**Background**

Canteens, noodle bars and small restaurants cook the same few stir-fry dishes all day and lack trained wok cooks. A dealer in catering equipment wants a countertop stir-fry cooking robot to sell and service under its own label. The cook loads it and starts it. It heats, stirs and adds the ingredients in turn, and the cook serves from the pan.

**Goals**

- Cook 1 kg of food at up to 200 °C, covered but in view.
- Scrape at least three quarters of the pan's flat floor.
- Add four solid ingredients at set times, each up to 0.5 kg: two of 0.7 l and two of 0.3 l. At most 5 % may miss the pan.
- Add four liquids, each 20 ml within 10 s.
- Pan and ingredient containers lift off without tools.

**Constraints**

- Supply: 220 V, 50 Hz, 3.5 kW.
- Room: 600 mm wide, 700 mm deep and 500 mm high under a shelf. This includes the pan's handle, hoses and everything that moves, but not the sauce bottles.
- Mass: 25 kg at most.
- A closing cover may press on a hand with 150 N at most, and a hand must be able to free itself with the power off.
- Kitchen air up to 40 °C, steam, oil and wet cloths. Spills must not reach mains parts.
- IEC 60335-1, and food-contact rules for all that touches food.
- Volume: 600 a year. Works cost: 900 euros at most.
- The maker is a kitchen-equipment firm with its own machining, sheet-metal, welding and assembly shops. Regional suppliers offer casting, forging, pressing, spinning, extrusion, plastics and rubber moulding, printing, coating and electronics.

The designer's answer:

## What the brief turns into

The pan carries 10 N of food and the feeder 20 N. At 220 V, 3.5 kW draws 15.9 A, so the mains path is built for 20 A. The hard limits are 600 mm of width, 500 mm of height and 150 N on a trapped hand.

## Stir from above, feed from the side

| Question | Taken | Rejected, and why |
|---|---|---|
| Heat | Induction under a 305 mm glass disc | A resistance plate stays hot when the cook lifts the pan off |
| Stirring | Two stirrers in a glass lid | A turning drum must be locked to its drive, so the cook can't simply serve from it |
| Four solids | Boxes in a row on a shuttle | A carousel of the same boxes is about 350 mm across against the tray's 142, and makes the machine some 740 mm wide |
| Emptying | One tipper that grips each box by magnets | A tipper per box needs four gearmotors, against the cost aim |
| Lid drive | Keys with 80° of free play | Fixed keys let the motor press at every angle, and 30° of play lets it press on a lid propped wider |
| Liquids | Four peristaltic pumps | Valves put sauce in contact with parts that need cleaning |

The base is 535 mm wide. Pan and lid stand at the left and the shuttle at the right, with the tipper between them.

## Scraping a round floor

A fixed sun of 78 teeth and two planets of 34, all module 1, put the spindles 56 mm from the middle. Each spindle carries two blades with silicone tips, which press about 0.7 mm into the pan's floor some 40 mm from the spindle. They scrape between radii of 16 and 96 mm. The flat floor has a radius of 101 mm, so (96² − 16²)/101² gives 88 %.

Steam condenses around these gears. Carrier, cover and two lip seals on the sun therefore form a closed, greased case. The sun is PPSU, which also slows heat on its way to the motor. Four nozzle tubes pass through it and dose through the carrier's open grille while the carrier is parked.

Lid seal and hob hold the pan against only about 2 N m, so at the drive's peak of 3.4 N m a jammed blade could turn it. A U of 2.5 mm sheet, welded to the deck, therefore stands round the handle's neck with 3 mm of play a side. It takes 3.4/0.172 = 20 N, 51 mm up a cheek 20 mm wide: 20 × 51/20.8 = 49 MPa. The pan lifts straight out of it.

## A lid that lifts but hardly pushes

The head is estimated at 2.9 kg, centred about 145 mm before the hinge: 2.9 × 9.81 × 0.145 = 4.1 N m. The keyways are sectors, so the keys lift the lid and it sinks by its own weight. That is 4.1/0.034 = 120 N at the rear of the rim and 13 N at its front. A fixed drive would press until its 12 N m clutch slips, with over 300 N at the rear. So would keys with 30° of play, once something props the lid wider. The keyways therefore open to 80°, the lid's 70° of travel and 10° of overrun, and the encoder stops the motor at shut even if the lid hangs back. Some 12/0.314 = 38 N on the front of the open lid slips the clutch, which the encoder can't see. Before each closing the motor therefore lowers the lid off its open switch and lifts it back over that edge, for a fresh count.

At 12 N m each of the two keys carries 6/0.0056 = 1070 N on 1.2 × 10 mm, or 89 MPa. Two legs under the deck pass the moment on to the floor as 12/0.077 = 156 N, so the deck can stay thin.

## Flip, don't pour

A box's lip is over the pan only after about 100° of swing. Tilted slowly, food would slide out onto the deck before that. The tipper therefore reaches 300°/s in 0.15 s and turns 140°.

Two 100 N magnets hold a steel plate in the box wall. A full box of about 0.65 kg hangs 62 mm from them: 6.4 N × 62/49 mm pulls about 8 N at the upper magnet. The boxes pass at a gap of 0.8 mm, and the magnets, sprung back, draw themselves across it.

## What each axis needs and gets

| Axis | Needs | Gets |
|---|---|---|
| Lid | 4.1 N m | 8 N m rated, self-locking worm |
| Carrier | Food 10 N × 0.5 × 0.19 m = 0.95 N m, as the blades also spin (56 + 3.29 × 40 = 188 mm of path per radian); seals perhaps 0.5; the tips' drag is to be tested | 2.5 N m, two 6000 bearings |
| Tipper | 0.5 N m for the food, 0.7 with box and magnets; about 1.0 at the start | 1.3 N m rated, self-locking worm |
| Shuttle | About 3.2 kg at 1 m/s² = 3 N, plus wiper lips | 25 N rated; 0.36 N m at a 10 mm pinion radius holds 36 N |

The shuttle runs on a bought 12 mm rail. Its stations need 206 mm of travel, and it has 230.

## Keeping soup away from 220 V

The shuttle's two pillars pass through a slot in the deck with a raised lip and silicone wipers. What gets past falls into a bay with drain slots, which a partition bedded in silicone separates from the mains parts. The inverter's control link stands on an island with 8 mm of creepage. A 92 mm fan sends air through a duct to the heat sink: 130 W into 9 l/s warms the air by about 12 K.

## Materials and processes at 600 a year

A press tool of, say, 30,000 euros would add 50 euros to each machine of the first year. The cost aim therefore decides for laser-cut, folded sheet.

| Pieces | Material | Process, and what it asks |
|---|---|---|
| Shell, chassis, partition, pan stop, hinge, arm, tipper, carriage, tray plate | 304 sheet, 1.2 to 2.5 mm | Laser and folding; most bends at one thickness of inside radius; the pan stop, whose cheeks are too long for a folding press, is bent round a 24 mm bar |
| Carrier, its cover, motor mount | 6061-T6 | Turned and milled; carrier and cover hard anodised |
| Sun | PPSU | Turned and hobbed |
| Shafts, planets, flanges, pillars, rack | 303 | Turned or sawn; some also milled, broached or hobbed |
| Motor housing, nozzles | 304 tube | Sawn and notched, or bent |
| Tipper disc | 304 bar | Turned and broached |
| Pinion | Brass | Turned and hobbed |
| Pan | 430, 2.5 mm | Spun, non-stick inside; magnetic for the hob |
| Lid rim | 304, 0.6 mm | Spun; lip rolled over the glass |
| Pan handle | 304 | Investment cast |
| Blades and tips | 301 strip, silicone | Laser-cut; rubber moulded on |
| Tray, boxes | PP | Moulded with 1.5° of draft; 430 plates moulded into the boxes |
| Coil former, inverter tray, air duct | PBT-GF30 V0 | Moulded |
| Light guide | PC | Moulded with 1° of draft |
| Heat sink | 6063-T6 | Extruded and sawn |
| Pane gaskets | Silicone | Die-cut |

The shell has about 0.28 m² of sheet, so each millimetre of gauge costs 2.2 kg. At 1.2 mm, with legs and partition under the loaded places, it leaves room below 25 kg. Motors, pumps, inverter, coil, rail, magnets, bearings, seals and glass are bought.

## Leads, hoses and the way in

Four 4 × 6 mm hoses and the stirrer cable pass over the hinge hood and run inside the arm. All sockets of the motion board hang over a hatch in the floor.

The chassis is filled first. Shell, hob glass, hinge and tipper are built as one unit and lowered over it, and its leads are plugged in through the hatch. The head is then laid on the pan, which centres and levels it, before the arm's screws are tightened in 4.2 mm holes. For service the tray plate, hoses, lid plug, leads and screws come off first, and then the shell lifts off.

## Check against the brief

The model that follows has no damper for the lid, no switch on the lid's shaft and no screen for the box's swing. All three are still to be worked out, and hold up its release.

| Target | Verdict |
|---|---|
| 1 kg at 200 °C, covered, in view | Glass lid fitted; heating to be tested |
| Three quarters of the floor scraped | Met: 88 % |
| Four solids, 0.7 and 0.3 l | Met: about 0.8 and 0.4 l |
| 0.5 kg a box | Met: 1.0 N m at the start, of 1.3 |
| 5 % spill | To be tested |
| 20 ml in 10 s | Met: 7 s at 3 ml/s |
| Pan and boxes off without tools | Met: they stand loose |
| 220 V, 3.5 kW | Not shown yet: the inverter alone is rated 3.5 kW, and is set to draw 3.3 kW at most; the 24 V supply gives up to 156 W and, at an efficiency of perhaps 0.85, takes 0.18 kW, which makes 3.48 kW. That is too close for a guessed efficiency: the draw has to be measured, and the inverter set lower if it passes 3.5 kW |
| 600 × 700 × 500 mm | To be checked with the box swing's screen, open and shut; without it about 540 × 635 × 445 with lid open, handle, hoses, their strainers and tray travel |
| 25 kg | Met by estimate: 19 kg |
| 150 N on a hand | Missed in two cases, a miscounting encoder (see below) and a dropped lid: 120 N while the lid sinks or rests on a hand, but let go, or held up by stiff hoses and then freed, it can drop the whole 70°. Its centre then falls about 0.1 m, and 2.9 × 9.81 × 0.1 = 2.8 J, stopped within 10 mm, is some 280 N. A one-way damper has to be sized and placed, and the start from 70° tested with it |
| Freeing a hand, power off | Met: the lid lifts off its keys as far as its stops; if they ever press on it, (12 + 4.1)/0.314 = 51 N at the front slips the clutch |
| 40 °C, steam, spills | To be tested |
| IEC 60335-1, food contact | Missed for moving parts, as the box's swing has no guard; the rest to be tested |
| 900 euros | Open, as not costed: all pieces and the assembly have to be priced before release; served by folded sheet, one tipper for four boxes, and worms instead of brakes |

Weak spots I accept, save where a change is named here or above:

- Should the encoder miscount by more than the keyways' 10° to spare, as when a push on the sinking lid slips the clutch, the keys can press on a propped lid with over 300 N at the rear, until the motor stalls and reverses or, if the clutch slips first, until its count ends. This I don't accept, at more than twice the 150 N allowed: a switch has to read the lid shaft itself, beyond the clutch, and stop the motor at shut.
- Near 70° little of the lid's weight is left to start it down against stiff hoses.
- The pan's middle and its curved corner are not scraped.
- Plain 430 spreads heat poorly.
- The stirrers come off only with a screwdriver.
- The box's swing has no guard and needs a risk assessment. A clear screen must close it off, with a switch that stops the tipper when it is opened; its shape and hinges have to be worked out, so that it clears lid, box and tray, fits the 600 × 700 × 500 mm and leaves pan and boxes free to lift off.

design.py (build123d, millimetres) builds the pieces and their assembly, and ends with product, the parts list, where each made piece names the folder of its shop programs. Its other words: bodies: what moves as one, the first standing still; joins: how the copies of a body hold; joints: a tree, each at 0 in the pose drawn; stops: copies that meet at the end of a range; couples: gears, screws, belts and cables; followers: pushed along until they touch; cables: drawn only; order: each copy with the way it comes from, and how far; show: about six seconds of the product at work; bends: pressed aside as the other moves; carries: the load of its use; yearly: how many are made in a year; spec: the ratings, loads, sizes and flows of such a product; drives: what moves each axis; tools: tool points with their payload. Part 1 of 4:

FILE: design.py
"""Countertop stir-fry robot: induction hob, loose pan, motor-lifted glass lid with two planetary stirrers
four dosing pumps, and a shuttle of four ingredient boxes with a magnetic tipper."""
from functools import cache
from math import acos, atan2, cos, hypot, pi, radians, sin, tan

from build123d import *


# ---------------------------------------------------------------- base (origin on the bench, under the pan's middle)
DECK, FOOT = 100, 20  # height of the feet
LEFT, REAR, BROW = -170, 200, -209
RIGHT = 365
SLOPE, SLOPE_LENGTH = 35, 110
NOSE_Y, NOSE_Z = BROW - SLOPE_LENGTH * cos(radians(SLOPE)), DECK - SLOPE_LENGTH * sin(radians(SLOPE))
THIN, SHEET, THICK, PLATE = 1.2, 1.5, 2, 2.5  # sheet gauges; each is bent at a radius of one thickness
REAR_LIP, SEAM = 15, 0.2
FLOOR = FOOT + SHEET
SHELL_FIT, SHELL_HOLE, LEG_HOLE, LEAD_IN = 0.4, 4.2, 5.5, 8  # play a side between shell and chassis; wide holes take up the folding tolerances
WALL_L, WALL_R, WALL_F, WALL_B = (face + way * (THIN + SHELL_FIT) for face, way in ((LEFT, 1), (RIGHT, -1), (NOSE_Y, 1), (REAR, -1)))  # outside of the chassis
UPSTAND = FOOT + 14
STANDOFF_D, COUNTERSINK, FLATS_PLAY = 4.2, {3: 6.8, 4: 9}, 0.05
M2_5_CLEAR, M3_CLEAR, M4_CLEAR, PITCH = 2.9, 3.4, 4.5, {2.5: 0.45, 3: 0.5, 4: 0.7, 8: 1.25}
CLINCH_HOLE, CLINCH_BODY = {3: 4.2, 4: 5.4}, {3: (6.3, 1.5), 4: (7.9, 2)}  # self-clinching nuts of the hardened kind for stainless sheet
SIDE_SCREWS = [(-250, 28), (170, 28)]  # y, z
FRONT_SCREWS, REAR_SCREWS = [(-60, 28), (255, 28)], [(-110, 91), (80, 91), (320, 91)]  # x, z
FEET = [(x, y) for x in (-135, 335) for y in (-255, 160)]
HOB_D, HOB_T, HOB_SEAL, HOB_HOLE = 305, 4, 1, 270
HOB_TOP = DECK + HOB_SEAL + HOB_T
PARTITION_X, PARTITION_END, PARTITION_FLANGE = 245, 165, 14
PARTITION_SCREWS, DECK_SCREWS = ([(PARTITION_X - 8, y) for y in rows] for rows in ((-220, -80, 110), (-130, -10, 110)))
DRAIN, DRAINS = (6, 30), range(-136, 145, 40)

# ---------------------------------------------------------------- front panel (x along it, y up the slope from its brow)
GLASS_X, GLASS_Y, GLASS_T, TAPE_T = (LEFT + 20, RIGHT - 20), (-106, -9), 2, 1
WINDOW_X, WINDOW_Y = (-98, 109), (-98, -16)
KEY_PITCH, KEY_AT, KEY_ROWS = 19, (65.5, -57), 4
DISPLAY, DISPLAY_AT = (90, 56), (-48, -57)
KEY_BOARD, KEY_BOARD_AT, KEY_GAP, BOARD_T = (232, 84), (5.5, -57), 8, 1.6
KEY_BOARD_HOLES = [(x, y) for x in (-111, 111) for y in (-30, 30)]
STOP_AT, STOP_HOLE, STOP_WELL = (160, -80), 16.2, 26  # left of the tray's path, and open from above

# ---------------------------------------------------------------- electrics, all
POST_LENGTH, POSTS = 65, [(x, y) for x in (-93, 93) for y in (-93, 93)]
FORMER_Z, FORMER_R, FORMER_T, SPOKES = FLOOR + POST_LENGTH, 120, 2.5, 8
COIL_IN, COIL_TURNS, COIL_WIRE, COIL_GAP = 27, (7, 8), 5, 14
GAP_R = COIL_IN + COIL_TURNS[0] * COIL_WIRE + COIL_GAP / 2
THERMISTOR_D, THERMISTOR_TURN = 13, -22.5
INVERTER_AT, INVERTER_TRAY, INVERTER_RISE = (-2, -5), (190, 140, 14), 7
INVERTER_HOLES = [(x, y) for x in (-84, 84) for y in (-59, 59)]
COIL_TERMINALS, MAINS_TERMINALS, TERMINAL_ROW = (22, 34), (60, 72), 57
LINK_AT, LINK_CREEPAGE = (84, -10), 8  # reinforced insulation at 250 V and pollution degree 3, IEC 60335-1
SINK, SINK_BASE, SINK_X, SINK_FINS, SINK_HOLES, SWITCH_T = (86, 102, 34), 6, -35, 18, [(0, -25), (0, 25)], 5
INTAKE, INTAKE_PITCH, INTAKE_AT = 92, 82.5, (INVERTER_AT[0] + SINK_X, -152)
EXHAUST, EXHAUST_PITCH, EXHAUST_AT, FAN_T, FAN_HOLE = 60, 50, (-60, 55), 25, 4.3
AIR_W, AIR_H, AIR_WALL, AIR_WINDOW = 99, 51, 2, (30, 68, 90)  # the duct; its window for the coil: half width, from, to
AIR_STEP, AIR_END = INVERTER_AT[1] - INVERTER_TRAY[1] / 2 - 1 - INTAKE_AT[1], INVERTER_AT[1] + SINK[1] / 2 - INTAKE_AT[1]
AIR_EARS = [(way * (AIR_W / 2 + 6), 27) for way in (-1, 1)]
VENT, VENT_PITCH, FLOOR_VENTS, REAR_VENT, SIDE_VENTS = 6, 9, [(-50, 104), (45, 104)], (305, 55), [(-145, 60), (80, 60)]
SUPPLY, SUPPLY_AT, SUPPLY_HOLES = (97, 159, 30), (180, -142), [(0, -39), (0, 39)]
FILTER_AT, RELAY_AT, EAR_PITCH = (-138, 60), (-138, -50), 70
EARTH_AT, BOND_AT, SHELL_EARTH, EARTH_TAB = (-108, 140), (119, -68), (215, -75), (6.3, 15, 0.8)  # studs for the cord, for the bonding leads, and under the deck
GLAND_AT, FUSE_AT, MAINS_AT, LID_SOCKET_AT = (-146, 42), (-146, 72), (-110, 60), (31, 72)  # x, z in the rear wall
MAINS_HOLE, PLUG_AT = (22, 30), (-85, 275)
BOARD, BOARD_AT, BOARD_RISE = (130, 130), (164, 12), 45
BOARD_HOLES = [(x, y) for x in (-60, 60) for y in (-60, 60)]
BOARD_Z = FLOOR + BOARD_RISE
HATCH, HATCH_OPENING, HATCH_SCREWS = (140, 152), (128, 92), [(x, y) for x in (-35, 35) for y in (-70, 70)]  # the opening is a cross of this length and width
PUMPS, PUMP_Z, PUMP_PITCH, PUMP_MOTOR_D, PUMP_BARB = [52, 110, 168, 226], 48, 48, 28, (9, 8)
STRAINER, STRAINER_Y = (14, 26), REAR + 95
# Sockets under the motion board, from its middle.
SOCKETS = {"supply": (-8, -57), "stop": (22, -57), "keys": (-38, -57), "intake": (-58, -42), "relay": (-58, -28), "inverter": (-58, -10), "exhaust": (-58, 10), "lid sensors": (-58, 30),
           "lid": (-42, 58), "stirrer": (-17, 58), "pump 1": (6, 58), "pump 2": (20, 58), "pump 3": (34, 58), "pump 4": (48, 58),
           "tipper": (58, 42), "tipper sensors": (58, 24), "magnets": (58, 3), "stepper": (58, -20), "home": (58, -42)}
KEY_SOCKET, SPRING_D = (104, 12), 10

# ---------------------------------------------------------------- pan (origin in the middle of its underside)
PAN_R, PAN_H, PAN_T, PAN_LEAN, PAN_HEEL, PAN_CORNER = 140, 54, 2.5, 8, 127.5, 30
HANDLE_TURN, HANDLE_Z, RIVET_TURN, RIVET_D = -109.5, 36, 11, 5
HANDLE_R = PAN_HEEL + HANDLE_Z * tan(radians(PAN_LEAN))
PAD_R, PAD_T, PAD_D = HANDLE_R / cos(radians(PAN_LEAN)), 3.5, 20
# Sections of the handle, square to the pan's wall: distance from it, height of the middle, width, thickness.
HANDLE_ROWS = [(-6, 0, 45, 9), (4, 0, 41, 9), (14, 4, 32, 9), (26, 11, 20, 8.5), (40, 18, 18, 8.5), (60, 25, 22, 8.5), (82, 31, 27, 9),
               (105, 37, 31, 9), (128, 42, 32, 9), (150, 47, 30, 9), (170, 50, 25, 9), (184, 52, 19, 8), (192, 53, 12, 6), (195, 53, 5, 3)]
HANDLE_EYE, HANDLE_FORK = (172, 22, 9), (8, 20)  # place, length and width of the eye; reach and width of the opening between the pads
THUMB_AT, THUMB_LEAN, THUMB = (58, 30.5), 17, (26, 8, 3.2)  # the hollow for the thumb: its middle, its slope and its half axes
PAN_STOP_R, PAN_STOP_GAP, PAN_STOP_H = (162, 182), 24, 62  # stands on the deck round the handle's neck, which is 18 wide

# ---------------------------------------------------------------- lid hinge
HINGE_Y, HINGE_Z, LID_OPEN, LID_MOST = 174, 140, 34, 70
LID_FREE = 80  # lost motion between keys and flanges: all the lid's travel, and 10 for overrun
LID_BOX_W, LID_BOX_R, LID_BOX_RISE, LID_MOTOR_D, LID_SHAFT, COLLAR_T = 34, 19.5, 2.8, 29, 10, 4
CHEEK_R, CHEEK_FOOT = 21, 41
CHEEK_SCREWS = [(y, z) for y in (-11, 11) for z in (-24, 9)]  # about the hinge
FOOT_SCREWS, SENSOR_HOLE, SENSOR_DUCT, LEG_TOE, LEG_SCREW = [(31, -14), (31, 14)], (27.5, 0), 8, 1.5, (9, 0)
FLANGE_D, FLANGE_T, FLANGE_HUB, FLANGE_L, FLANGE_PCD, KEY, KEYWAY = 46, 5, 18, 10.5, 38, 3, 6.6
STOP_POST, SPUR = (8, 8), (33, 7, 24)  # a post stands on each front nut; the spur's depth, and its width at tip and root
ARM_HOLE = 4.2  # the head is laid on the pan, which centres and levels it, before the arm's screws are tightened
FLAG_R, FLAG_ANGLE, FLAG_D = 16, 330, 6
SHUT_LEAD = 18  # the Hall switch for shut stands so many degrees beyond the magnet's last place, and so sees it only when the lid is nearly down

# ---------------------------------------------------------------- arm and lid (origin in the middle of the lid's rim)
RIM_T, RIM_LOW, RIM_SKIRT, RIM_KNEE, RIM_NOSE, RIM_LIP = 0.6, -0.6, 130, -4, (123.5, -9.5), 134
RIM_GAP, RIM_SEAL = 1.2, (133, 138.5)  # shut, the lid lies on its seal, and its steel stands so far over the pan
LID_Z = HOB_TOP + PAN_H + RIM_GAP - RIM_LOW
PIVOT = (HINGE_Y, HINGE_Z - LID_Z)
ARM_W, ARM_TOP, ARM_LOW, ARM_EYE = 66, 62, 24, 25
ARM_IN = ARM_W / 2 - SHEET
ARM_BACK = [(23, ARM_TOP), (94, ARM_TOP, 20), (163, 37, 20), (191, 10)]
ARM_BELLY = [(100, ARM_LOW), (132, 14, 1.5), (144, 2, 1.5), (143.5, -23)]
HOUSING_D, HOUSING_TOP, HOUSING_SCREWS, HOUSING_SCREW_Z = 78, 66, (15, 165, 270), 28.5
PANE_T, PANE_TOP, PANE_HOLE, PANE_R, GASKET_T, GASKET_D, GASKET_BORE = 4, 22, 61, 137.4, 2.5, 74, 59.4
STEAM_D, STEAM_HOLES = 12, [(-40, -90), (40, -90)]  # at the front, away from the motor
ARM_VENTS = (0, 66)  # over the motor; the air comes in at the hinge
GASKET_GAP = ARM_LOW - PANE_TOP  # the hub's screws squeeze both gaskets to this
PANE_EDGE = RIM_LOW + RIM_T + PANE_T

# ---------------------------------------------------------------- stirrer drive
MODULE, SUN_TEETH, PLANET_TEETH, BACKLASH = 1, 78, 34, 0.12
ORBIT = MODULE * (SUN_TEETH + PLANET_TEETH) / 2
SUN_LOW, SUN_ROOF, SUN_Z, SUN_SKIRT, SUN_NECK = 1.6, 6.5, (4.6, 10.4), 3, 59
SUN_LEAD = (0.6, 1.1)  # depth and length of the bevel over which the lower gear seal goes on, lip first
MAIN_D, MAIN_FLATS, BEARING_D, BEARING_W, BEARING_Z, BEARING_FLOAT = 10, 7, 26, 8, (13, 23), 0.2
SEAT_PLAY, SHAFT_TIGHT = 0.02, 0.01  # seats H7 and k5, for sealed 6000 bearings with C3 play: only the inner rings are pressed
SEAL_D, SEAL_W, SEAL_TIGHT, GEAR_SEAL, SPINDLE_SEAL = 22, 4, 0.2, (74, 80, 3), (8, 12, 3)
MOUNT_LOW, MOUNT_TOP, MOUNT_THREAD, MOUNT_PLAY, BOSS_D, BOSS_LOW = ARM_LOW + THIN, 34, 5.5, 0.3, 32, 11.5
HUB_SCREWS, HUB_THREAD = [(22, 0), (0, 22), (-22, 0), (0, -22)], 12.5
MOTOR_SCREWS = [(x, y) for x in (-14, 14) for y in (-14, 14)]
NOZZLE_D, NOZZLE_WALL, NOZZLE_X, NOZZLE_Y, NOZZLE_BEND, NOZZLE_END = 5, 0.8, 23.5, 8, 10, 48
NOZZLE_Z, NOZZLE_HOLE, NOZZLE_TIP = {"front": 55, "rear": 45}, 5.2, SUN_ROOF - 3
NOZZLES = [(x, y) for x in (-NOZZLE_X, NOZZLE_X) for y in (-NOZZLE_Y, NOZZLE_Y)]
STIR_BOX_H, STIR_SHAFT, STIR_FLATS, STIR_SHAFT_TOP, STIR_HUB_LOW = 24, 8, 6.5, 51, 32.5
CARRIER_R, CARRIER_LOW, CARRIER_TOP, CARRIER_EDGE, CARRIER_HUB = 82, -3, 13.5, 2.5, 16
DISH_R, DISH_FLOOR, PLANET_ROOM = 71, 4, 38
GRILLE_R, GRILLE_SPOKE, GRILLE_TURN, GRILLE_CORNERS, SPOKE_TOP = 38.5, 3.6, 10, (4.5, 2.6), DISH_FLOOR - GEAR_SEAL[2]
COVER_R, COVER_LOW, COVER_TOP, COVER_FLAT, COVER_SCREW_R, COVER_SCREW_Z, COVER_THREAD = 80.5, 12, 16, 62, 75.5, 14, 7
COVER_BORE = 78  # of the ledge over the upper gear seal; it clears the squeezed gasket
SPINDLE_D, SPINDLE_FLATS, SPINDLE_LOW, SPINDLE_TOP, PLANET_Z, UPPER_BUSH = 8, 6, -12.5, 14.6, (5.1, 9.9), 3
CLIP_Z, CLIP_GROOVE, CLIP_T = PLANET_Z[1] + 0.1, 5, 0.7
PARK_R, PARK_TURN, PARK_MAGNET = 64, 111, 10
PARK_SEAT = COVER_LOW - PARK_MAGNET - 0.2
END_THREAD, SPINDLE_THREAD = 10, 8

# ---------------------------------------------------------------- stirrers
HAT_TOP, HAT_L, HAT_W, CROSS_Z, TAB_AT, TAB_SKEW = -9, 28, 21, -17, (13, -36), 25
BLADE_W, BLADE_LEAN, TAB, BLADE_SPAN, BLADE_RIVETS, BLADE_KEY = 15, 15, 13, (5.5, 31), [(-3.5, -9.5), (3.5, -9.5)], (0, -22)
TIP_W, TIP_T, TIP_SPAN = 17, 5, (13.5, 37.7)  # the soft tips wipe the pan's floor
CONE_D, CONE_L = (12, 7), 10

# ---------------------------------------------------------------- tipper (origin on its axis)
TIP_X, TIP_Z, TIP_MOST, TIP_SPEED, STATION = 171, 163, 140, 300, 4
CASE_W, CASE_Y, CASE_TOP, CASE_BEVEL = 38, (20, 111), 25, 10
CASE_LOW = DECK - TIP_Z
CASE_SCREWS = [(y, z) for y in (44, 75) for z in (-10, 17)]
COVER_FIXINGS, COVER_LAP, STRIP_T, STRIP_GAP = [(y, z) for y, z in CASE_SCREWS if z < 0], 7, 1.5, 1
CASE_FEET, CASE_DUCT, CASE_SOCKET = [(x, y) for x in (-10, 10) for y in (32, 82)], (0, 96), (-4, -43)
DUCT_D, SOCKET_HOLE = 14, 12.2
TIP_BOX_Y, TIP_MOTOR_Y, TIP_MOTOR_D = (37, 82), 60, 28
DISC_D, DISC_Y, TIP_SHAFT, TIP_FLATS = 31, (12, 18.8), 8, 6
LEVER_W, LEVER_TOP, LEVER_SPAN, LEVER_REACH, LEVER_END, FLAG_AT = 20, 24, (-25, -6), 16, -10.5, (-4.5, 19)
LEVER_SCREWS = [(y, z) for y in (-6.5, 1) for z in (-19.5, -11.5)]
MAGNET_D, MAGNET_L, MAGNET_PITCH, MAGNET_MID, SLEEVE, SLEEVE_NECK, RETURN_SPRING = 30, 22, 34, -14, (9.5, 6), 6, (9, 8, 5)
SLEEVE_STOP, MAGNET_FLOAT = 7.5, 1.5  # the shoulder inside the spring, and its way to the plate
CUSHION_T, MAGNET_GAP = 1, 0.8  # the boxes slide past at this gap; switched on, each magnet draws itself across it
MAGNET_BACK = LEVER_REACH + PLATE + CUSHION_T
MAGNETS = [(STATION, MAGNET_MID + way * MAGNET_PITCH / 2) for way in (1, -1)]

# ---------------------------------------------------------------- shuttle, tray and boxes
TRAY, TRAY_LOW, TRAY_FLOOR, TRAY_LIP, TRAY_END, TRAY_WALL = (142, 301), 104, 110.7, 114.5, 134, 2.2
TRAY_BEAD, TRAY_GRIP = 2, (7, 84)  # how far the bead round each end wall stands out; reach and length of the grip on it
TRAY_PEGS, PEG_D, FIN_H, FIN_T, FIN_SLOPE, BOX_PLAY = [(0, -90), (0, 90)], 10, 6, 1.6, 50, 0.3
DRAFT = 1.5
BOX_L, BOX_H, BOX_WALL, BOX_R, BOX_FOOT, BOX_LIP = 126, 91, 2.4, 6, 3, 86
BOX_X = round(TIP_X + MAGNET_BACK + MAGNET_L + MAGNET_GAP - (TRAY_FLOOR + BOX_H - TIP_Z) * tan(radians(DRAFT)), 1)
BOX_W, BOX_BACK, BOX_Y = {"wide": 92, "narrow": 55}, {"wide": BOX_H, "narrow": 75}, {"wide": 103, "narrow": 28}
ROW_X, ROW_Y, TRAVEL = BOX_X + BOX_L / 2, STATION - BOX_Y["narrow"], (-87, 143)
RAIL_W, RAIL_H, RAIL_PITCH, RAIL_HOLES, BLOCK, BLOCK_Y, BUMPER_D = 12, 8, 25, 14, (27, 35, 13), 25, 10  # MGN12
RAIL_Y = [ROW_Y + TRAVEL[0] - BLOCK_Y - BLOCK[1] / 2 - BUMPER_D / 2 + RAIL_PITCH * k for k in range(RAIL_HOLES)]
RAIL_FIXED, RAIL_ENDS = RAIL_Y[2:-1:3], [RAIL_Y[0], RAIL_Y[-1]]
BLOCK_HOLES = [(x, y) for x in (-10, 10) for y in (-7.5, 7.5)]
CARRIAGE_Z = FLOOR + BLOCK[2]
PILLAR_D, PILLAR_X, PILLAR_Y, TRAY_PLATE_Z = 10, -20, 30, 104
PILLAR_L = TRAY_PLATE_Z - CARRIAGE_Z - THICK
PILLARS = [(PILLAR_X, -PILLAR_Y), (PILLAR_X, PILLAR_Y)]
SLOT_AT, SLOT = (ROW_X + PILLAR_X, ROW_Y + sum(TRAVEL) / 2), (TRAVEL[1] - TRAVEL[0] + 2 * PILLAR_Y + PILLAR_D + 4, PILLAR_D + 4)
SLOT_LIP, SLOT_SEAL_T, HOME_MAGNET = 6, 0.8, (21, 17)
RACK, RACK_X, RACK_Y, RACK_SCREWS, RACK_THREAD, RACK_DRILLED = 10, 25, (-169, 74.5), (-34, 0, 34), 5, 6
PINION_TEETH, PINION_Y, PINION_HUB = 20, ROW_Y - 19, (14, 8)
PINION_Z = CARRIAGE_Z + THICK + RACK - MODULE + MODULE * PINION_TEETH / 2
STEPPER_X, STEPPER, STEPPER_L, STEPPER_PITCH, STEPPER_PILOT, STEPPER_SHAFT = ROW_X + 44, 42, 38, 31, 22, 5  # NEMA 17
BRACKET_FEET, MESH_SET, GAP_SET = [(14, -15), (14, 15), (28, 0)], 0.8, 1.5  # slots set the pinion's mesh, and the gap from boxes to magnets
TARGET_W, TARGET_H, TARGET_Z, STUD_D = (33, 27), 64, 39.5, (4, 5.5)
TARGET_T, TARGET_BACK = PLATE, 1.2  # thick enough to carry the magnets' flux
SENSOR = (9, 7, 3.5)

# ---------------------------------------------------------------- frames of the sub-assemblies
PANEL = Pos(0, BROW, DECK) * Rot(SLOPE, 0, 0)
PAN = Pos(0, 0, HOB_TOP) * Rot(0, 0, HANDLE_TURN)
HINGE = Pos(0, HINGE_Y, HINGE_Z)
SWUNG = HINGE * Rot(-LID_OPEN, 0, 0)
LID = SWUNG * Pos(0, -PIVOT[0], -PIVOT[1])
CASE = Pos(TIP_X, 0, TIP_Z)
HEAD = CASE * Rot(0, -DRAFT, 0)  # the magnets lie flat on the drafted wall of a box
ROW = Pos(ROW_X, ROW_Y, 0)
INVERTER = Pos(*INVERTER_AT, FLOOR)
TARGET = Pos((BOX_H - TARGET_Z) * tan(radians(DRAFT)), 0, TARGET_Z) * Rot(0, -DRAFT, 0) * Location(Plane((0, 0, 0), (0, -1, 0), (-1, 0, 0)))
TAB_LINE = Pos(*TAB_AT) * Rot(0, 0, TAB_SKEW)
BLADE = TAB_LINE * Pos(0, 0, CROSS_Z) * Rot(0, BLADE_LEAN, 0) * Location(Plane.YZ)
X, Y, Z = Vector(1, 0, 0), Vector(0, 1, 0), Vector(0, 0, 1)
CUT = Mode.SUBTRACT


# ================================================================ sketches and features that the pieces share
def polar(r, angle):
    return r * cos(radians(angle)), r * sin(radians(angle))


def square(pitch, x=0, y=0):
    return [(x + i * pitch / 2, y + j * pitch / 2) for i in (-1, 1) for j in (-1, 1)]


def shifted(points, by):
    return [(u + by[0], v + by[1]) for u, v in points]


def turned_about(angle, *corners):
    """Corners turned about the origin; a corner keeps its radius."""
    return [(*tuple(Vector(*corner[:2]).rotate(Axis.Z, angle))[:2], *corner[2:]) for corner in corners]


def outline(*corners):
    """A sketch from its corners (u, v); a third number rounds the corner to that radius."""
    points, ends, edges = [Vector(*c[:2]) for c in corners], [], []
    for k, corner in enumerate(corners):
        here = points[k]
        a, b = (points[k - 1] - here).normalized(), (points[(k + 1) % len(points)] - here).normalized()
        radius, half = corner[2] if len(corner) > 2 else 0, acos(max(-1, min(1, a.dot(b)))) / 2
        ends.append((here + a * radius / tan(half), here + b * radius / tan(half)))
        if radius:
            edges.append(Edge.make_three_point_arc(ends[k][0], here + (a + b).normalized() * (radius / sin(half) - radius), ends[k][1]))
    edges += [Edge.make_line(ends[k - 1][1], ends[k][0]) for k in range(len(ends)) if (ends[k - 1][1] - ends[k][0]).length > 1e-6]
    face = Face(Wire.combine(edges)[0])
    return face if face.normal_at().Z > 0 else -face


def skins(points, t):
    """Both skins of a sheet that lies to the right of a line; bends have the inside radius t, or the corner's third number."""
    ways = [(Vector(*b[:2]) - Vector(*a[:2])).normalized() for a, b in zip(points, points[1:])]
    near, far = [], []
    for point, before, after in zip(points, [ways[0], *ways], [*ways, ways[-1]]):
        other = Vector(*point[:2]) + (before + after).cross(Z) * t / (1 + before.dot(after))
        turn, inside = before.cross(after).Z, point[2] if len(point) > 2 else t
        radii = (0, 0) if abs(turn) < 1e-9 else (inside, inside + t) if turn > 0 else (inside + t, inside)
        near.append((*point[:2], radii[0]))
        far.append((other.X, other.Y, radii[1]))
    return near, far


def folded(points, t):
    """The section of a folded sheet."""
    near, far = skins(points, t)
    return outline(*near, *far[::-1])


def rectangle(u0, u1, v0, v1, r=0):
    return outline((u0, v0, r), (u1, v0, r), (u1, v1, r), (u0, v1, r))


def oblong(d, at, u=0.0, v=0.0):
    """A hole drawn out by u or v each way."""
    return rectangle(at[0] - d / 2 - u, at[0] + d / 2 + u, at[1] - d / 2 - v, at[1] + d / 2 + v, d / 2)


def prism(sketch, axis, a, b, mode=Mode.ADD):
    """Extrudes a sketch along an axis from a to b. Its u, v are y, z along x; x, z along y; x, y along z."""
    plane = {"x": Plane.YZ.offset(a), "y": Plane.XZ.offset(-a), "z": Plane.XY.offset(a)}[axis]
    faces = [plane * face for one in (sketch if isinstance(sketch, list) else [sketch]) for face in one.faces()]
    return extrude(faces, amount=b - a, dir={"x": X, "y": Y, "z": Z}[axis], mode=mode)


def rounds(d, axis, a, b, places=((0, 0),), mode=Mode.ADD):
    prism([Pos(u, v) * Face(Wire.make_circle(d / 2)) for u, v in places], axis, a, b, mode)


def holes(d, axis, a, b, places=((0, 0),)):
    rounds(d, axis, a, b, places, CUT)


def turned(*corners, at=(0, 0), mode=Mode.ADD):
    """Revolves a half section (radius, z) about an upright axis."""
    revolve(Pos(*at) * (Plane.XZ * outline(*corners)), Axis((*at, 0), (0, 0, 1)), mode=mode)


def facing(point, way):
    """A place whose z points the given way: for a screw, the way its head looks."""
    return Location(Plane(origin=point, z_dir=way))


def two_flats(d, across):
    with BuildSketch() as sketch:
        Circle(d / 2)
        Rectangle(2 * d, across, mode=Mode.INTERSECT)
    return sketch.sketch


def flats(across, a, b):
    """Two flats on an upright shaft."""
    prism([rectangle(-8, 8, way * across / 2, way * 8) for way in (1, -1)], "z", a, b, CUT)


def gear(teeth, turn=0):
    """Involute teeth of 20 degrees; one tooth points along x at a turn of 0."""
    pitch = MODULE * teeth / 2
    base, root, tip = pitch * cos(radians(20)), pitch - 1.25 * MODULE, pitch + MODULE
    involute = lambda r: tan(acos(min(base / r, 1))) - acos(min(base / r, 1))
    half = lambda r: ((pi * MODULE - 2 * BACKLASH) / (4 * pitch) + involute(pitch) - involute(r)) * 180 / pi
    edges = []
    for k in range(teeth):
        point = lambda r, side, tooth=k: Vector(*polar(r, turn + tooth * 360 / teeth + side * half(r)))
        edges += [Edge.make_three_point_arc(point(root, -1), point(pitch, -1), point(tip, -1)), Edge.make_line(point(tip, -1), point(tip, 1)),
                  Edge.make_three_point_arc(point(tip, 1), point(pitch, 1), point(root, 1)), Edge.make_line(point(root, 1), point(root, -1, k + 1))]
    return Face(Wire(edges))


def grille(size):
    """Finger-safe slots in front of a fan."""
    r = size / 2 - 3
    rows = [VENT_PITCH * k for k in range(-5, 6) if abs(VENT_PITCH * k) < r - VENT]
    return [slot(round((r * r - v * v) ** 0.5), v) for v in rows]


def slot(half, v):
    return rectangle(-half, half, v - VENT / 2, v + VENT / 2, VENT / 2)


def vents(at, half, rows):
    return [Pos(*at) * slot(half, VENT_PITCH * (k - (rows - 1) / 2)) for k in range(rows)]


def tub(length, width, top, bottom, r, foot=0.0):
    """A drafted block with round corners, of these sizes at its top; foot rounds its lower edge."""
    with BuildPart() as part:
        with BuildSketch(Plane.XY.offset(top)):
            RectangleRounded(length, width, r)
        extrude(amount=bottom - top, taper=DRAFT)
        if foot:
            fillet(part.edges().group_by(Axis.Z)[0], foot)
    return part.part


# ================================================================ base
def make_shell():
    """Deck with its sides, rear lip and sloping front; the corner seams are welded and brushed."""
    bend, left, right = 2 * THIN, LEFT + THIN, RIGHT - THIN
    with BuildPart() as part:
        prism(folded([(NOSE_Y, FOOT), (NOSE_Y, NOSE_Z), (BROW, DECK), (REAR, DECK), (REAR, DECK - REAR_LIP)], THIN), "x", left + SEAM, right - SEAM)
        corners = (LEFT + bend - 4, RIGHT - bend + 4)
        prism([rectangle(x - 4, x + 4, BROW - 2, REAR + 1) for x in corners], "z", DECK - 4, DECK + 1, CUT)
        extrude([PANEL * rectangle(x - 4, x + 4, -4, 0) for x in corners], amount=-bend, mode=CUT)
        prism(folded([(LEFT, FOOT), (LEFT, DECK), (RIGHT, DECK), (RIGHT, FOOT)], THIN), "y", BROW + 2, REAR - bend - 1)
        side = outline((NOSE_Y, FOOT), (REAR, FOOT), (REAR, DECK - bend), (BROW - bend / tan(radians(SLOPE)), DECK - bend), (NOSE_Y, NOSE_Z, 2))
        prism(side, "x", LEFT, left)
        prism(side, "x", right, RIGHT)
        # openings in the deck
        deck = ("z", DECK - THIN, DECK)
        holes(HOB_HOLE, *deck)
        prism(Pos(*SLOT_AT) * rectangle(-SLOT[1] / 2, SLOT[1] / 2, -SLOT[0] / 2, SLOT[0] / 2, SLOT[1] / 2), *deck, CUT)
        holes(LID_MOTOR_D + 1, *deck, [(0, HINGE_Y)])
        holes(M4_CLEAR, *deck, HINGE_SCREWS)
        holes(SENSOR_DUCT, *deck, shifted([SENSOR_HOLE], (0, HINGE_Y)))
        holes(M3_CLEAR, *deck, shifted(CASE_FEET, (TIP_X, 0)))
        holes(DUCT_D, *deck, shifted([CASE_DUCT], (TIP_X, 0)))
        holes(SHELL_HOLE, *deck, DECK_SCREWS)
        holes(4, *deck, [SHELL_EARTH])
        # openings in the slope
        with BuildSketch(Plane(PANEL)):
            add(rectangle(*WINDOW_X, *WINDOW_Y, 3))
            with Locations(STOP_AT):
                Circle(STOP_HOLE / 2)
            with Locations(*shifted(KEY_BOARD_HOLES, KEY_BOARD_AT)):
                Circle(STANDOFF_D / 2)
        extrude(amount=-THIN, mode=CUT)
        prism([gap for at in SIDE_VENTS for gap in vents(at, 55, 5)], "x", WALL_R, RIGHT, CUT)
        holes(SHELL_HOLE, "x", LEFT, RIGHT, SIDE_SCREWS)
        holes(SHELL_HOLE, "y", NOSE_Y, WALL_F, FRONT_SCREWS)
        holes(SHELL_HOLE, "y", WALL_B, REAR, REAR_SCREWS)
    return part.part


def make_partition():
    """Carries the deck beside the tipper. Its foot is bedded in silicone from wall to wall, and shuts the shuttle's drained bay off from the electrics;
    air and leads pass over its low ends"""
    edge = PARTITION_X - PARTITION_FLANGE
    foot = [(PARTITION_X, FLOOR), (edge, FLOOR)]
    with BuildPart() as part:
        prism(folded([(edge, DECK - THIN), (PARTITION_X, DECK - THIN), *foot], THIN), "y", -PARTITION_END, PARTITION_END)
        prism(folded([(PARTITION_X, UPSTAND), *foot], THIN), "y", WALL_F + 2 * SHEET, WALL_B - 2 * SHEET)
        holes(CLINCH_HOLE[3], "z", FLOOR, FLOOR + THIN, PARTITION_SCREWS)
        holes(CLINCH_HOLE[3], "z", DECK - 2 * THIN, DECK, DECK_SCREWS)
    return part.part


def ears(at):
    return [(at[0], at[1] + way * EAR_PITCH / 2) for way in (-1, 1)]


PUMP_SCREWS = [(x + way * PUMP_PITCH / 2, PUMP_Z) for x in PUMPS for way in (-1, 1)]
HINGE_SCREWS = [(way * x, HINGE_Y + y) for way in (-1, 1) for x, y in FOOT_SCREWS]
LEG_SCREWS = [(way * LEG_SCREW[0], HINGE_Y + way * LEG_SCREW[1]) for way in (-1, 1)]
RAIL_SCREWS = [(ROW_X, y) for y in RAIL_FIXED + RAIL_ENDS]
FLOOR_STUDS = [*ears(FILTER_AT), *ears(RELAY_AT), *shifted(BRACKET_FEET, (STEPPER_X, PINION_Y)), *shifted(AIR_EARS, INTAKE_AT)]


def make_chassis():
    """Floor and rear wall, which carry all the electrics"""
    inset, top = 2 * SHEET + 1, DECK - 4
    with BuildPart() as part:
        prism(folded([(WALL_B, UPSTAND + 2), (WALL_B, FOOT), (WALL_F, FOOT), (WALL_F, UPSTAND)], SHEET), "x", WALL_L + inset, WALL_R - inset)
        prism(folded([(WALL_R, UPSTAND), (WALL_R, FOOT), (WALL_L, FOOT), (WALL_L, UPSTAND)], SHEET), "y", WALL_F + inset, WALL_B - inset)
        floor, wall = ("z", FOOT, FLOOR), ("y", WALL_B - SHEET, WALL_B)
        # the rear wall's bevelled corners lead the shell on
        prism(outline((WALL_L, UPSTAND + 2), (WALL_R, UPSTAND + 2), (WALL_R, top - LEAD_IN), (WALL_R - LEAD_IN / 2, top), (WALL_L + LEAD_IN / 2, top), (WALL_L, top - LEAD_IN)), *wall)
        holes(8.5, *floor, FEET)
        holes(M4_CLEAR, *floor, POSTS)
        holes(LEG_HOLE, *floor, LEG_SCREWS)
        holes(M3_CLEAR, *floor, shifted(SUPPLY_HOLES, SUPPLY_AT) + PARTITION_SCREWS)
        prism([oblong(DRAIN[0], (SLOT_AT[0], y), v=(DRAIN[1] - DRAIN[0]) / 2) for y in DRAINS], *floor, CUT)
        long, short = (size / 2 for size in HATCH_OPENING)
        prism(Pos(*BOARD_AT) * outline(*(corner for turn in range(0, 360, 90) for corner in turned_about(turn, (long, short, 4), (short, short, 4), (short, long, 4)))), *floor, CUT)
        holes(CLINCH_HOLE[3], *floor, RAIL_SCREWS + shifted(HATCH_SCREWS, BOARD_AT))
        holes(4, *floor, [EARTH_AT, BOND_AT, *square(INTAKE_PITCH, *INTAKE_AT)])
        holes(3, *floor, FLOOR_STUDS + shifted(INVERTER_HOLES, INVERTER_AT) + shifted(BOARD_HOLES, BOARD_AT))
        prism([Pos(*INTAKE_AT) * gap for gap in grille(INTAKE)] + [gap for at in FLOOR_VENTS for gap in vents(at, 30, 5)], *floor, CUT)
        prism([Pos(*EXHAUST_AT) * gap for gap in grille(EXHAUST)] + vents(REAR_VENT, 38, 5), *wall, CUT)
        prism(Pos(*MAINS_AT) * rectangle(-MAINS_HOLE[0] / 2, MAINS_HOLE[0] / 2, -MAINS_HOLE[1] / 2, MAINS_HOLE[1] / 2), *wall, CUT)
        holes(PUMP_MOTOR_D + 1, *wall, [(x, PUMP_Z) for x in PUMPS])
        holes(20.3, *wall, [GLAND_AT])
        holes(15.2, *wall, [FUSE_AT])
        holes(SOCKET_HOLE, *wall, [LID_SOCKET_AT])
        holes(4, *wall, square(EXHAUST_PITCH, *EXHAUST_AT))
        holes(CLINCH_HOLE[3], *wall, REAR_SCREWS + PUMP_SCREWS)
        holes(CLINCH_HOLE[3], "y", WALL_F, WALL_F + SHEET, FRONT_SCREWS)
        holes(CLINCH_HOLE[3], "x", WALL_L, WALL_R, SIDE_SCREWS)
    return part.part


def make_hatch():
    """Every lead is plugged in through the opening that it covers, once the shell is on, and unplugged there before the shell comes off"""
    with BuildPart() as part:
        with BuildSketch():
            RectangleRounded(*HATCH, 6)
        extrude(amount=THIN)
        holes(M3_CLEAR, "z", 0, THIN, HATCH_SCREWS)
    return part.part


def ring(outer, bore, height, edge=0.0):
    with BuildPart() as part:
        turned((bore / 2, 0), (outer / 2, 0), (outer / 2, height, edge), (bore / 2, height))
    return part.part


def make_hob():
    return ring(HOB_D, 0, HOB_T, 1)


def make_hob_seal():
    return ring(HOB_D - 4, HOB_HOLE + 4, HOB_SEAL)


def make_foot():
    with BuildPart() as part:
        turned((0, -FOOT), (15, -FOOT, 2), (18, 0), (4, 0), (4, 11), (0, 11))
    return part.part


def make_front_glass():
    with BuildPart() as part:
        prism(rectangle(*GLASS_X, *GLASS_Y, 3), "z", 0, GLASS_T)
        holes(STOP_WELL, "z", 0, GLASS_T, [STOP_AT])
        chamfer(part.edges().group_by(Axis.Z)[-1], 0.6)
    return part.part


def tape_cuts():
    """Corners of the tape's outline, and of its windows for the keys and the display."""
    corners = lambda at, width, height: [(at[0] + i * width / 2, at[1] + j * height / 2, 3) for i, j in ((-1, -1), (1, -1), (1, 1), (-1, 1))]
    middle, keys = (sum(GLASS_X) / 2, sum(GLASS_Y) / 2), KEY_ROWS * KEY_PITCH + 3
    return [corners(middle, GLASS_X[1] - GLASS_X[0], GLASS_Y[1] - GLASS_Y[0]), corners(KEY_AT, keys, keys), corners(DISPLAY_AT, *DISPLAY)]


def make_panel_tape():
    """Black foam tape that bonds and seals the front glass, and shuts out stray light."""
    edge, *windows = tape_cuts()
    with BuildPart() as part:
        prism(outline(*edge), "z", 0, TAPE_T)
        prism([outline(*window) for window in windows], "z", 0, TAPE_T, CUT)
        holes(STOP_WELL, "z", 0, TAPE_T, [STOP_AT])
    return part.part


def board(size, fixings):
    with BuildPart() as part:
        with BuildSketch():
            RectangleRounded(*size, 3)
        extrude(amount=BOARD_T)
        holes(3.2, "z", 0, BOARD_T, fixings)
    return part.part


def make_key_board():
    return board(KEY_BOARD, KEY_BOARD_HOLES)


def make_motion_board():
    return board(BOARD, BOARD_HOLES)


KEYS = [((i - (KEY_ROWS - 1) / 2) * KEY_PITCH, (j - (KEY_ROWS - 1) / 2) * KEY_PITCH) for j in range(KEY_ROWS) for i in range(KEY_ROWS)]


def make_light_guide():
    """Grid that leads the light of the key board's lamps to the glass, round each key."""
    with BuildPart() as part:
        with BuildSketch():
            RectangleRounded(KEY_ROWS * KEY_PITCH + 2.2, KEY_ROWS * KEY_PITCH + 2.2, 3)
            with Locations(*KEYS):
                RectangleRounded(KEY_PITCH - 2.2, KEY_PITCH - 2.2, 1, mode=CUT)
        extrude(amount=KEY_GAP + TAPE_T, taper=1)
    return part.part


def make_display():
    with BuildPart() as part:
        Box(*DISPLAY, KEY_GAP - 0.5, align=(Align.CENTER, Align.CENTER, Align.MIN))
        prism(rectangle(3 - DISPLAY[0] / 2, DISPLAY[0] / 2 - 3, 3 - DISPLAY[1] / 2, DISPLAY[1] / 2 - 3), "z", KEY_GAP - 1.5, KEY_GAP, CUT)
    return part.part


def make_stop_button():
    with BuildPart() as part:
        turned((0, -28), (7.5, -28), (7.5, -10), (8, -10), (8, 0), (11, 0), (11, 4), (7, 4), (7, 11), (15, 11), (15, 19, 4), (0, 20))
    return part.part


# ================================================================ hob and electrics
THERMISTORS = [(0, 0), polar(GAP_R, THERMISTOR_TURN)]


def make_coil_former():
    with BuildPart() as part:
        with BuildSketch():
            Circle(FORMER_R)
            Circle(FORMER_R - 8, mode=CUT)
            Circle(GAP_R + COIL_GAP / 2)
            Circle(GAP_R - COIL_GAP / 2, mode=CUT)
            Circle(COIL_IN + 5)
            with PolarLocations(FORMER_R / 2, SPOKES):
                Rectangle(FORMER_R - 8, 20)
            for x, y in POSTS:
                with Locations(Rot(0, 0, atan2(y, x) * 180 / pi) * Pos(hypot(x, y) - 8, 0)):
                    SlotCenterToCenter(16, 18)
            with Locations(*THERMISTORS):
                Circle(4, mode=CUT)
        extrude(amount=FORMER_T)
        for r in (FORMER_R - 2.5, COIL_IN - 2):  # rims that centre the coil
            turned((r - 1, FORMER_T), (r + 1, FORMER_T), (r + 0.8, FORMER_T + 6), (r - 0.8, FORMER_T + 6))
        holes(M4_CLEAR, "z", 0, FORMER_T, POSTS)
    return part.part


def make_coil():
    """Two baked rings of litz wire in series; a thermistor stands between them, under the hottest ring of the pan."""
    with BuildPart() as part:
        for first, turns in zip((COIL_IN, GAP_R + COIL_GAP / 2), COIL_TURNS):
            crowns = [point for k in range(turns) for r in [first + k * COIL_WIRE] for point in
                      ((r + 1.5, COIL_WIRE), (r + COIL_WIRE - 1.5, COIL_WIRE), (r + COIL_WIRE, COIL_WIRE - 1.5))]
            turned((first + turns * COIL_WIRE, 0), (first, 0), (first, COIL_WIRE - 1.5), *crowns)
        prism(rectangle(-COIL_WIRE / 2, COIL_WIRE / 2, GAP_R - COIL_GAP / 2 - 1, GAP_R + COIL_GAP / 2 + 1), "z", 0, COIL_WIRE - 2)
    return part.part


def make_ferrite():
    with BuildPart() as part:
        prism(rectangle(35, 110, -7.5, 7.5), "z", -5, 0)
    return part.part


def make_mica():
    with BuildPart() as part:
        add(ring(2 * (FORMER_R - 5), 2 * COIL_IN, 0.5))
        holes(THERMISTOR_D + 1, "z", 0, 0.5, THERMISTORS[1:])
    return part.part


def make_thermistor():
    """Its soft holder is 1.5 taller than its room, and presses it against the glass."""
    top = DECK + HOB_SEAL - FORMER_Z - FORMER_T + 1.5
    with BuildPart() as part:
        turned((0, -FORMER_T), (4, -FORMER_T), (4, 0), (THERMISTOR_D / 2, 0), (THERMISTOR_D / 2, 3), (5, top), (0, top))
    return part.part


def spacer(d, across, length):
    """Hexagon spacer with a thread in each end."""
    with BuildPart() as part:
        with BuildSketch():
            RegularPolygon(across / 2, 6, major_radius=False)
        extrude(amount=length)
        holes(d, "z", 0, 10)
        holes(d, "z", length - 10, length)
    return part.part


def make_coil_post():
    return spacer(4, 8, POST_LENGTH)


def make_earth_tab():
    width, length, thickness = EARTH_TAB
    with BuildPart() as part:
        rounds(9, "z", 0, thickness)
        prism(rectangle(-width / 2, width / 2, 0, length, 0.5), "z", 0, thickness)
        holes(4.3, "z", 0, thickness)
    return part.part


def make_inverter_tray():
    length, width, height = INVERTER_TRAY
    with BuildPart() as part:
        add(tub(length, width, height, 0, 8, 3))
        add(tub(length - 4, width - 4, height, 2, 6, 1), mode=CUT)
        for place in INVERTER_HOLES:
            turned((0, 2), (3.7, 2), (3.5, INVERTER_RISE), (0, INVERTER_RISE), at=place)
        holes(M3_CLEAR, "z", 0, INVERTER_RISE, INVERTER_HOLES)
    return part.part


def make_inverter():
    """Board with its two switches, a small transformer and the terminals.
    The control link has an island of its own at the edge, behind a slot that two optocouplers bridge."""
    x, y = LINK_AT
    slot_x = x - 5 - LINK_CREEPAGE / 2 - 2
    with BuildPart() as part:
        prism(rectangle(-90, 90, -65, 65, 3), "z", 0, BOARD_T)
        prism(oblong(2, (slot_x, y), v=5 + LINK_CREEPAGE), "z", 0, BOARD_T, CUT)
        prism([rectangle(slot_x - LINK_CREEPAGE / 2, slot_x + LINK_CREEPAGE / 2, y + side - 2.3, y + side + 2.3) for side in (-3.5, 3.5)], "z", BOARD_T, BOARD_T + 3.6)
        prism([rectangle(SINK_X - 12, SINK_X + 12, v - 15, v + 15) for _, v in SINK_HOLES], "z", BOARD_T, BOARD_T + SWITCH_T)
        prism(rectangle(58, 82, -50, -28, 2), "z", BOARD_T, 20)
        prism([rectangle(u - 5, u + 5, v - 5, v + 5) for u, v in [LINK_AT, *((u, TERMINAL_ROW) for u in COIL_TERMINALS + MAINS_TERMINALS)]], "z", BOARD_T, 10)
        holes(M3_CLEAR, "z", 0, 10, INVERTER_HOLES + shifted(SINK_HOLES, (SINK_X, 0)))
    return part.part


def make_capacitor():
    with BuildPart() as part:
        prism(outline((-9, 0), (9, 0), (9, 28, 8), (-9, 28, 8)), "y", -18, 18)
    return part.part


def make_choke():
    with BuildPart() as part:
        turned((8, 0, 3), (19, 0, 4), (19, 16, 4), (8, 16, 3))
    return part.part


def sink_section():
    width, _, height = SINK
    fins = [(width - 1.6) * (k / (SINK_FINS - 1) - 0.5) for k in range(SINK_FINS)]
    teeth = [point for x in fins for point in ((x - 0.8, SINK_BASE), (x - 0.55, height), (x + 0.55, height), (x + 0.8, SINK_BASE))]
    return [(width / 2, 0), (-width / 2, 0), *teeth]


def make_heat_sink():
    with BuildPart() as part:
        prism(outline(*sink_section()), "y", -SINK[1] / 2, SINK[1] / 2)
        holes(3, "z", 0, SINK_BASE, SINK_HOLES)
    return part.part


AIR_EDGE = [(-AIR_W, AIR_H), (AIR_STEP - 1, AIR_H), (AIR_STEP, AIR_H - INVERTER_TRAY[2]), (2 * AIR_END, AIR_H - INVERTER_TRAY[2])]
LEAD_NOTCH = [(-3, AIR_H), (-2, AIR_H - 4.5, 1.5), (2, AIR_H - 4.5, 1.5), (3, AIR_H)]


def air_way(inset):
    """The duct's body from the fan on, upside down, less a wall of this thickness."""
    return Pos(0, AIR_END - AIR_W / 2) * tub(AIR_W - 2 * inset, 2 * (AIR_END - inset), AIR_H, inset, 6 - inset, 4 - inset)


def make_air_duct():
    """Leads 9 l/s of the intake fan's air through the heat sink, which sheds 130 W at about 75 C; the rest leaves by the window, along the underside of the coil."""
    half, near, far = AIR_WINDOW
    with BuildPart() as part:
        add(air_way(0))
        prism([rectangle(x - 7.5, x + 7.5, y - 7, y + 7, 3) for x, y in AIR_EARS], "z", AIR_H - 2, AIR_H)
        add(air_way(AIR_WALL), mode=CUT)
        prism(above(AIR_EDGE), "x", -AIR_W, AIR_W, CUT)  # it stands on the floor, then on the rim of the inverter's tray
        prism(outline((AIR_END - 2, 0), (2 * AIR_END, 0), (2 * AIR_END, AIR_H), (AIR_END, AIR_H)), "x", -AIR_W, AIR_W, CUT)
        prism(outline(*LEAD_NOTCH), "x", -AIR_W, 0, CUT)
        prism(rectangle(-half, half, near, far, 5), "z", 0, AIR_WALL, CUT)
        holes(M3_CLEAR, "z", 0, AIR_H, AIR_EARS)
    return part.part


def fan(size, pitch):
    with BuildPart() as part:
        with BuildSketch():
            RectangleRounded(size, size, 4)
            Circle(size / 2 - 2, mode=CUT)
        extrude(amount=FAN_T)
        rounds(0.4 * size, "z", 2, FAN_T)
        prism([Rot(0, 0, turn) * rectangle(1 - size / 2, size / 2 - 1, -1.5, 1.5) for turn in (45, 135)], "z", FAN_T - 2, FAN_T)
        with PolarLocations(0.32 * size, 7):
            with Locations((0, 0, 12)):
                Box(0.26 * size, 16, 1, rotation=(40, 0, 0))
        holes(FAN_HOLE, "z", 0, FAN_T, square(pitch))
    return part.part


def make_intake_fan():
    return fan(INTAKE, INTAKE_PITCH)


def make_exhaust_fan():
    return fan(EXHAUST, EXHAUST_PITCH)


def make_supply():
    width, length, height = SUPPLY
    with BuildPart() as part:
        prism(rectangle(-width / 2, width / 2, -length / 2, length / 2), "z", 0, height)
        prism(rectangle(-width / 2 + 4, width / 2 - 4, length / 2 - 14, length / 2), "z", 16, height, CUT)
        prism([rectangle(-36, 36, y - 1.5, y + 1.5) for y in range(-64, 57, 12)], "z", height - 1, height, CUT)
        holes(3, "z", 0, 6, SUPPLY_HOLES)
    return part.part

def eared(width, height):
    with BuildPart() as part:
        prism(rectangle(-8, 8, -EAR_PITCH / 2 - 6, EAR_PITCH / 2 + 6, 4), "z", 0, 2)
        prism(rectangle(-width / 2, width / 2, -27, 27, 3), "z", 0, height)
        prism([rectangle(x - 3, x + 3, y - 0.5, y + 0.5) for x in (-9, 9) for y in (-18, 18)], "z", height, height + 8)
        holes(M3_CLEAR, "z", 0, 2, ears((0, 0)))
    return part.part


def make_filter():
    return eared(44, 30)


def make_relay():
    return eared(34, 32)


def make_gland():
    with BuildPart() as part:
        with BuildSketch():
            RegularPolygon(12, 6, major_radius=False)
        extrude(amount=5)
        turned((0, -9), (10, -9), (10, 5), (12, 5), (12, 27, 5), (0, 27))
        holes(10.5, "z", -9, 27)
    return part.part


def make_fuse_holder():
    with BuildPart() as part:
        turned((0, -42), (6, -42), (6, -10), (7.5, -10), (7.5, 0), (9.5, 0), (9.5, 3), (7, 3), (7, 11, 1), (0, 11))
    return part.part


def make_panel_socket():
    """Sealed M12 panel socket; the thread for the plug's ring stands outside."""
    with BuildPart() as part:
        turned((0, -12), (4, -12), (4, -8), (6, -8), (6, 0), (7.5, 0), (7.5, 2), (6, 2), (6, 8), (0, 8))
    return part.part


def make_cable_plug():
    with BuildPart() as part:
        turned((6, 3), (7.5, 3), (7.5, 13), (6, 13), (6, 24), (4.5, 28), (4.5, 32), (0, 32), (0, 8), (6, 8))
    return part.part


def make_mains_switch():
    """A silicone boot covers its rocker, and seals its bezel on the wall."""
    w, h = MAINS_HOLE[0] / 2, MAINS_HOLE[1] / 2
    with BuildPart() as part:
        prism(rectangle(-w, w, -h, h), "y", -24, 0)
        prism(rectangle(-w - 2, w + 2, -h - 1.5, h + 1.5, 1), "y", 0, 2)
        for way in (-1, 1):
            prism(outline((-9, way * h), (-SHEET, way * (h + 0.6)), (-SHEET, way * h)), "x", -6, 6)
        prism(outline((2, -h), (6, -h, 2), (8, h, 3), (2, h)), "x", -w, w)
    return part.part


def make_plug():
    with BuildPart() as part:
        prism(outline((0, -8), (20, -21, 6), (44, -21, 3), (44, 21, 3), (20, 21, 6), (0, 8)), "z", 0, 36)
        chamfer(part.edges().filter_by(Axis.Z, reverse=True), 2)
        prism([rectangle(y - 0.9, y + 0.9, z - 4, z + 4) for y, z in ((-9.5, 12), (9.5, 12), (0, 27))], "x", 44, 64)
    return part.part


def grommet(hole, bore, wall=SHEET):
    with BuildPart() as part:
        turned((bore / 2, -wall - 1.5), (hole / 2 + 1.5, -wall - 1.5), (hole / 2 + 1.5, -wall), (hole / 2, -wall), (hole / 2, 0),
               (hole / 2 + 1.5, 0), (hole / 2 + 1.5, 1.5, 1), (bore / 2, 1.5))
    return part.part


def make_pump():
    """Peristaltic pump: the motor stands inside the rear wall, the head and its two barbs outside, where a leak drains away."""
    with BuildPart() as part:
        prism(outline((-28, -5, 3), (0, -22, 20), (28, -5, 3), (28, 5, 3), (0, 22, 20), (-28, 5, 3)), "y", 0, 3)
        rounds(PUMP_MOTOR_D, "y", -42, 0)
        rounds(36, "y", 3, 22)
        chamfer(part.edges().group_by(Axis.Y)[-1], 2)
        rounds(4.5, "y", 22, 31, [(-PUMP_BARB[0], PUMP_BARB[1]), PUMP_BARB])
        holes(M3_CLEAR, "y", 0, 3, [(-PUMP_PITCH / 2, 0), (PUMP_PITCH / 2, 0)])
    return part.part


def make_strainer():
    """Weighted strainer, which sinks a suction hose to the bottom of a bottle of oil or sauce."""
    d, length = STRAINER
    with BuildPart() as part:
        turned((1.5, -9), (2.25, -9), (2.25, 0), (d / 2, 0, 1), (d / 2, length, 2), (0, length), (0, length - 4), (1.5, length - 4))
        holes(2, "x", -d, d, [(0, z) for z in range(10, length - 3, 4)])
    return part.part


# ================================================================ pan
PAN_SIDE = [(PAN_R, PAN_H - PAN_T), (PAN_HEEL + (PAN_H - PAN_T) * tan(radians(PAN_LEAN)), PAN_H - PAN_T), (PAN_HEEL, 0, PAN_CORNER - PAN_T), (0, 0)]
HANDLE = Pos(HANDLE_R, 0, HANDLE_Z) * Rot(0, PAN_LEAN, 0)
HANDLE_RIVETS = [Pos(-PAD_R, 0, 0) * Rot(0, 0, way * RIVET_TURN) * facing((PAD_R + PAD_T, 0, 0), X) for way in (-1, 1)]


def make_pan():
    with BuildPart() as part:
        revolve(Plane.XZ * folded(PAN_SIDE, PAN_T), Axis.Z)
        with Locations(*(HANDLE * place for place in HANDLE_RIVETS)):
            Cylinder((RIVET_D + 0.1) / 2, 20, mode=CUT)
    return part.part


def handle_casting():
    reach = PAD_R * sin(radians(RIVET_TURN))
    with BuildPart() as part:
        # the two rivet pads and the strap between them, curved to the pan's wall
        with BuildSketch(Plane.YZ.offset(-10)):
            with Locations((-reach, 0), (reach, 0)):
                RectangleRounded(PAD_D + 3, PAD_D, PAD_D / 2 - 1)
            Rectangle(2 * reach, 11)
        extrude(amount=20)
        rounds(2 * (PAD_R + PAD_T), "z", -PAD_D, PAD_D, [(-PAD_R, 0)], Mode.INTERSECT)
        for x, z, width, thickness in HANDLE_ROWS:
            with BuildSketch(Plane((x, 0, z), x_dir=Z, z_dir=X)):
                Ellipse(thickness / 2, width / 2)
        loft()
        holes(2 * PAD_R, "z", -PAD_D, PAD_D, [(-PAD_R, 0)])
        x, length, width = HANDLE_EYE
        prism(rectangle(x - length / 2, x + length / 2, -width / 2, width / 2, width / 2), "z", 30, 70, CUT)
        reach, width = HANDLE_FORK
        prism(rectangle(-width, reach, -width / 2, width / 2, reach), "z", -PAD_D, PAD_D, CUT)
        hollow = scale(Sphere(1, mode=Mode.PRIVATE), THUMB, mode=Mode.PRIVATE)
        add(Pos(THUMB_AT[0], 0, THUMB_AT[1]) * Rot(0, -THUMB_LEAN, 0) * hollow, mode=CUT)
    return part.part


def make_pan_handle():
    with BuildPart() as part:
        add(handle_casting())
        with Locations(*HANDLE_RIVETS):
            Cylinder((RIVET_D + 0.1) / 2, 12, mode=CUT)
    return part.part


def make_pan_stop():
    """Its cheeks keep a jammed blade from turning the pan; the handle lifts out between them."""
    half = PAN_STOP_GAP / 2
    with BuildPart() as part:
        prism(folded([(-half, PAN_STOP_H), (-half, PLATE), (half, PLATE), (half, PAN_STOP_H)], PLATE), "x", *PAN_STOP_R)
        fillet(part.edges().filter_by(Axis.Y).group_by(Axis.Z)[-1], 6)
    return part.part


# ================================================================ lid hinge (origin on its axis)
HINGE_LOW = DECK - HINGE_Z
CHEEK_OUT, KEY_X = LID_BOX_W / 2 + PLATE, ARM_IN - 5.5
FLANGE_SCREWS = [polar(FLANGE_PCD / 2, turn) for turn in range(0, 360, 60)]


def arch(r, low):
    return outline((-r, low), (r, low), (r, r, r), (-r, r, r))


def make_hinge_cheek():
    with BuildPart() as part:
        prism(folded([(CHEEK_FOOT, HINGE_LOW), (LID_BOX_W / 2, HINGE_LOW), (LID_BOX_W / 2, CHEEK_R)], PLATE), "y", -CHEEK_R, CHEEK_R)
        prism(arch(CHEEK_R, HINGE_LOW), "x", 0, CHEEK_FOOT, Mode.INTERSECT)
        holes(LID_SHAFT + 2, "x", 0, CHEEK_OUT)
        holes(M4_CLEAR, "x", 0, CHEEK_OUT, CHEEK_SCREWS)
        holes(CLINCH_HOLE[4], "z", HINGE_LOW, HINGE_LOW + PLATE, FOOT_SCREWS)
        holes(SENSOR_DUCT, "z", HINGE_LOW, HINGE_LOW + PLATE, [SENSOR_HOLE])
    return part.part


def make_hinge_hood():
    """Covers the gearbox."""
    with BuildPart() as part:
        prism(arch(CHEEK_R, HINGE_LOW), "x", -LID_BOX_W / 2, LID_BOX_W / 2)
        prism(arch(CHEEK_R - THIN, HINGE_LOW), "x", -LID_BOX_W / 2, LID_BOX_W / 2, CUT)
    return part.part


LEG_TOP, LEG_LOW = HINGE_LOW - THIN, FLOOR - HINGE_Z
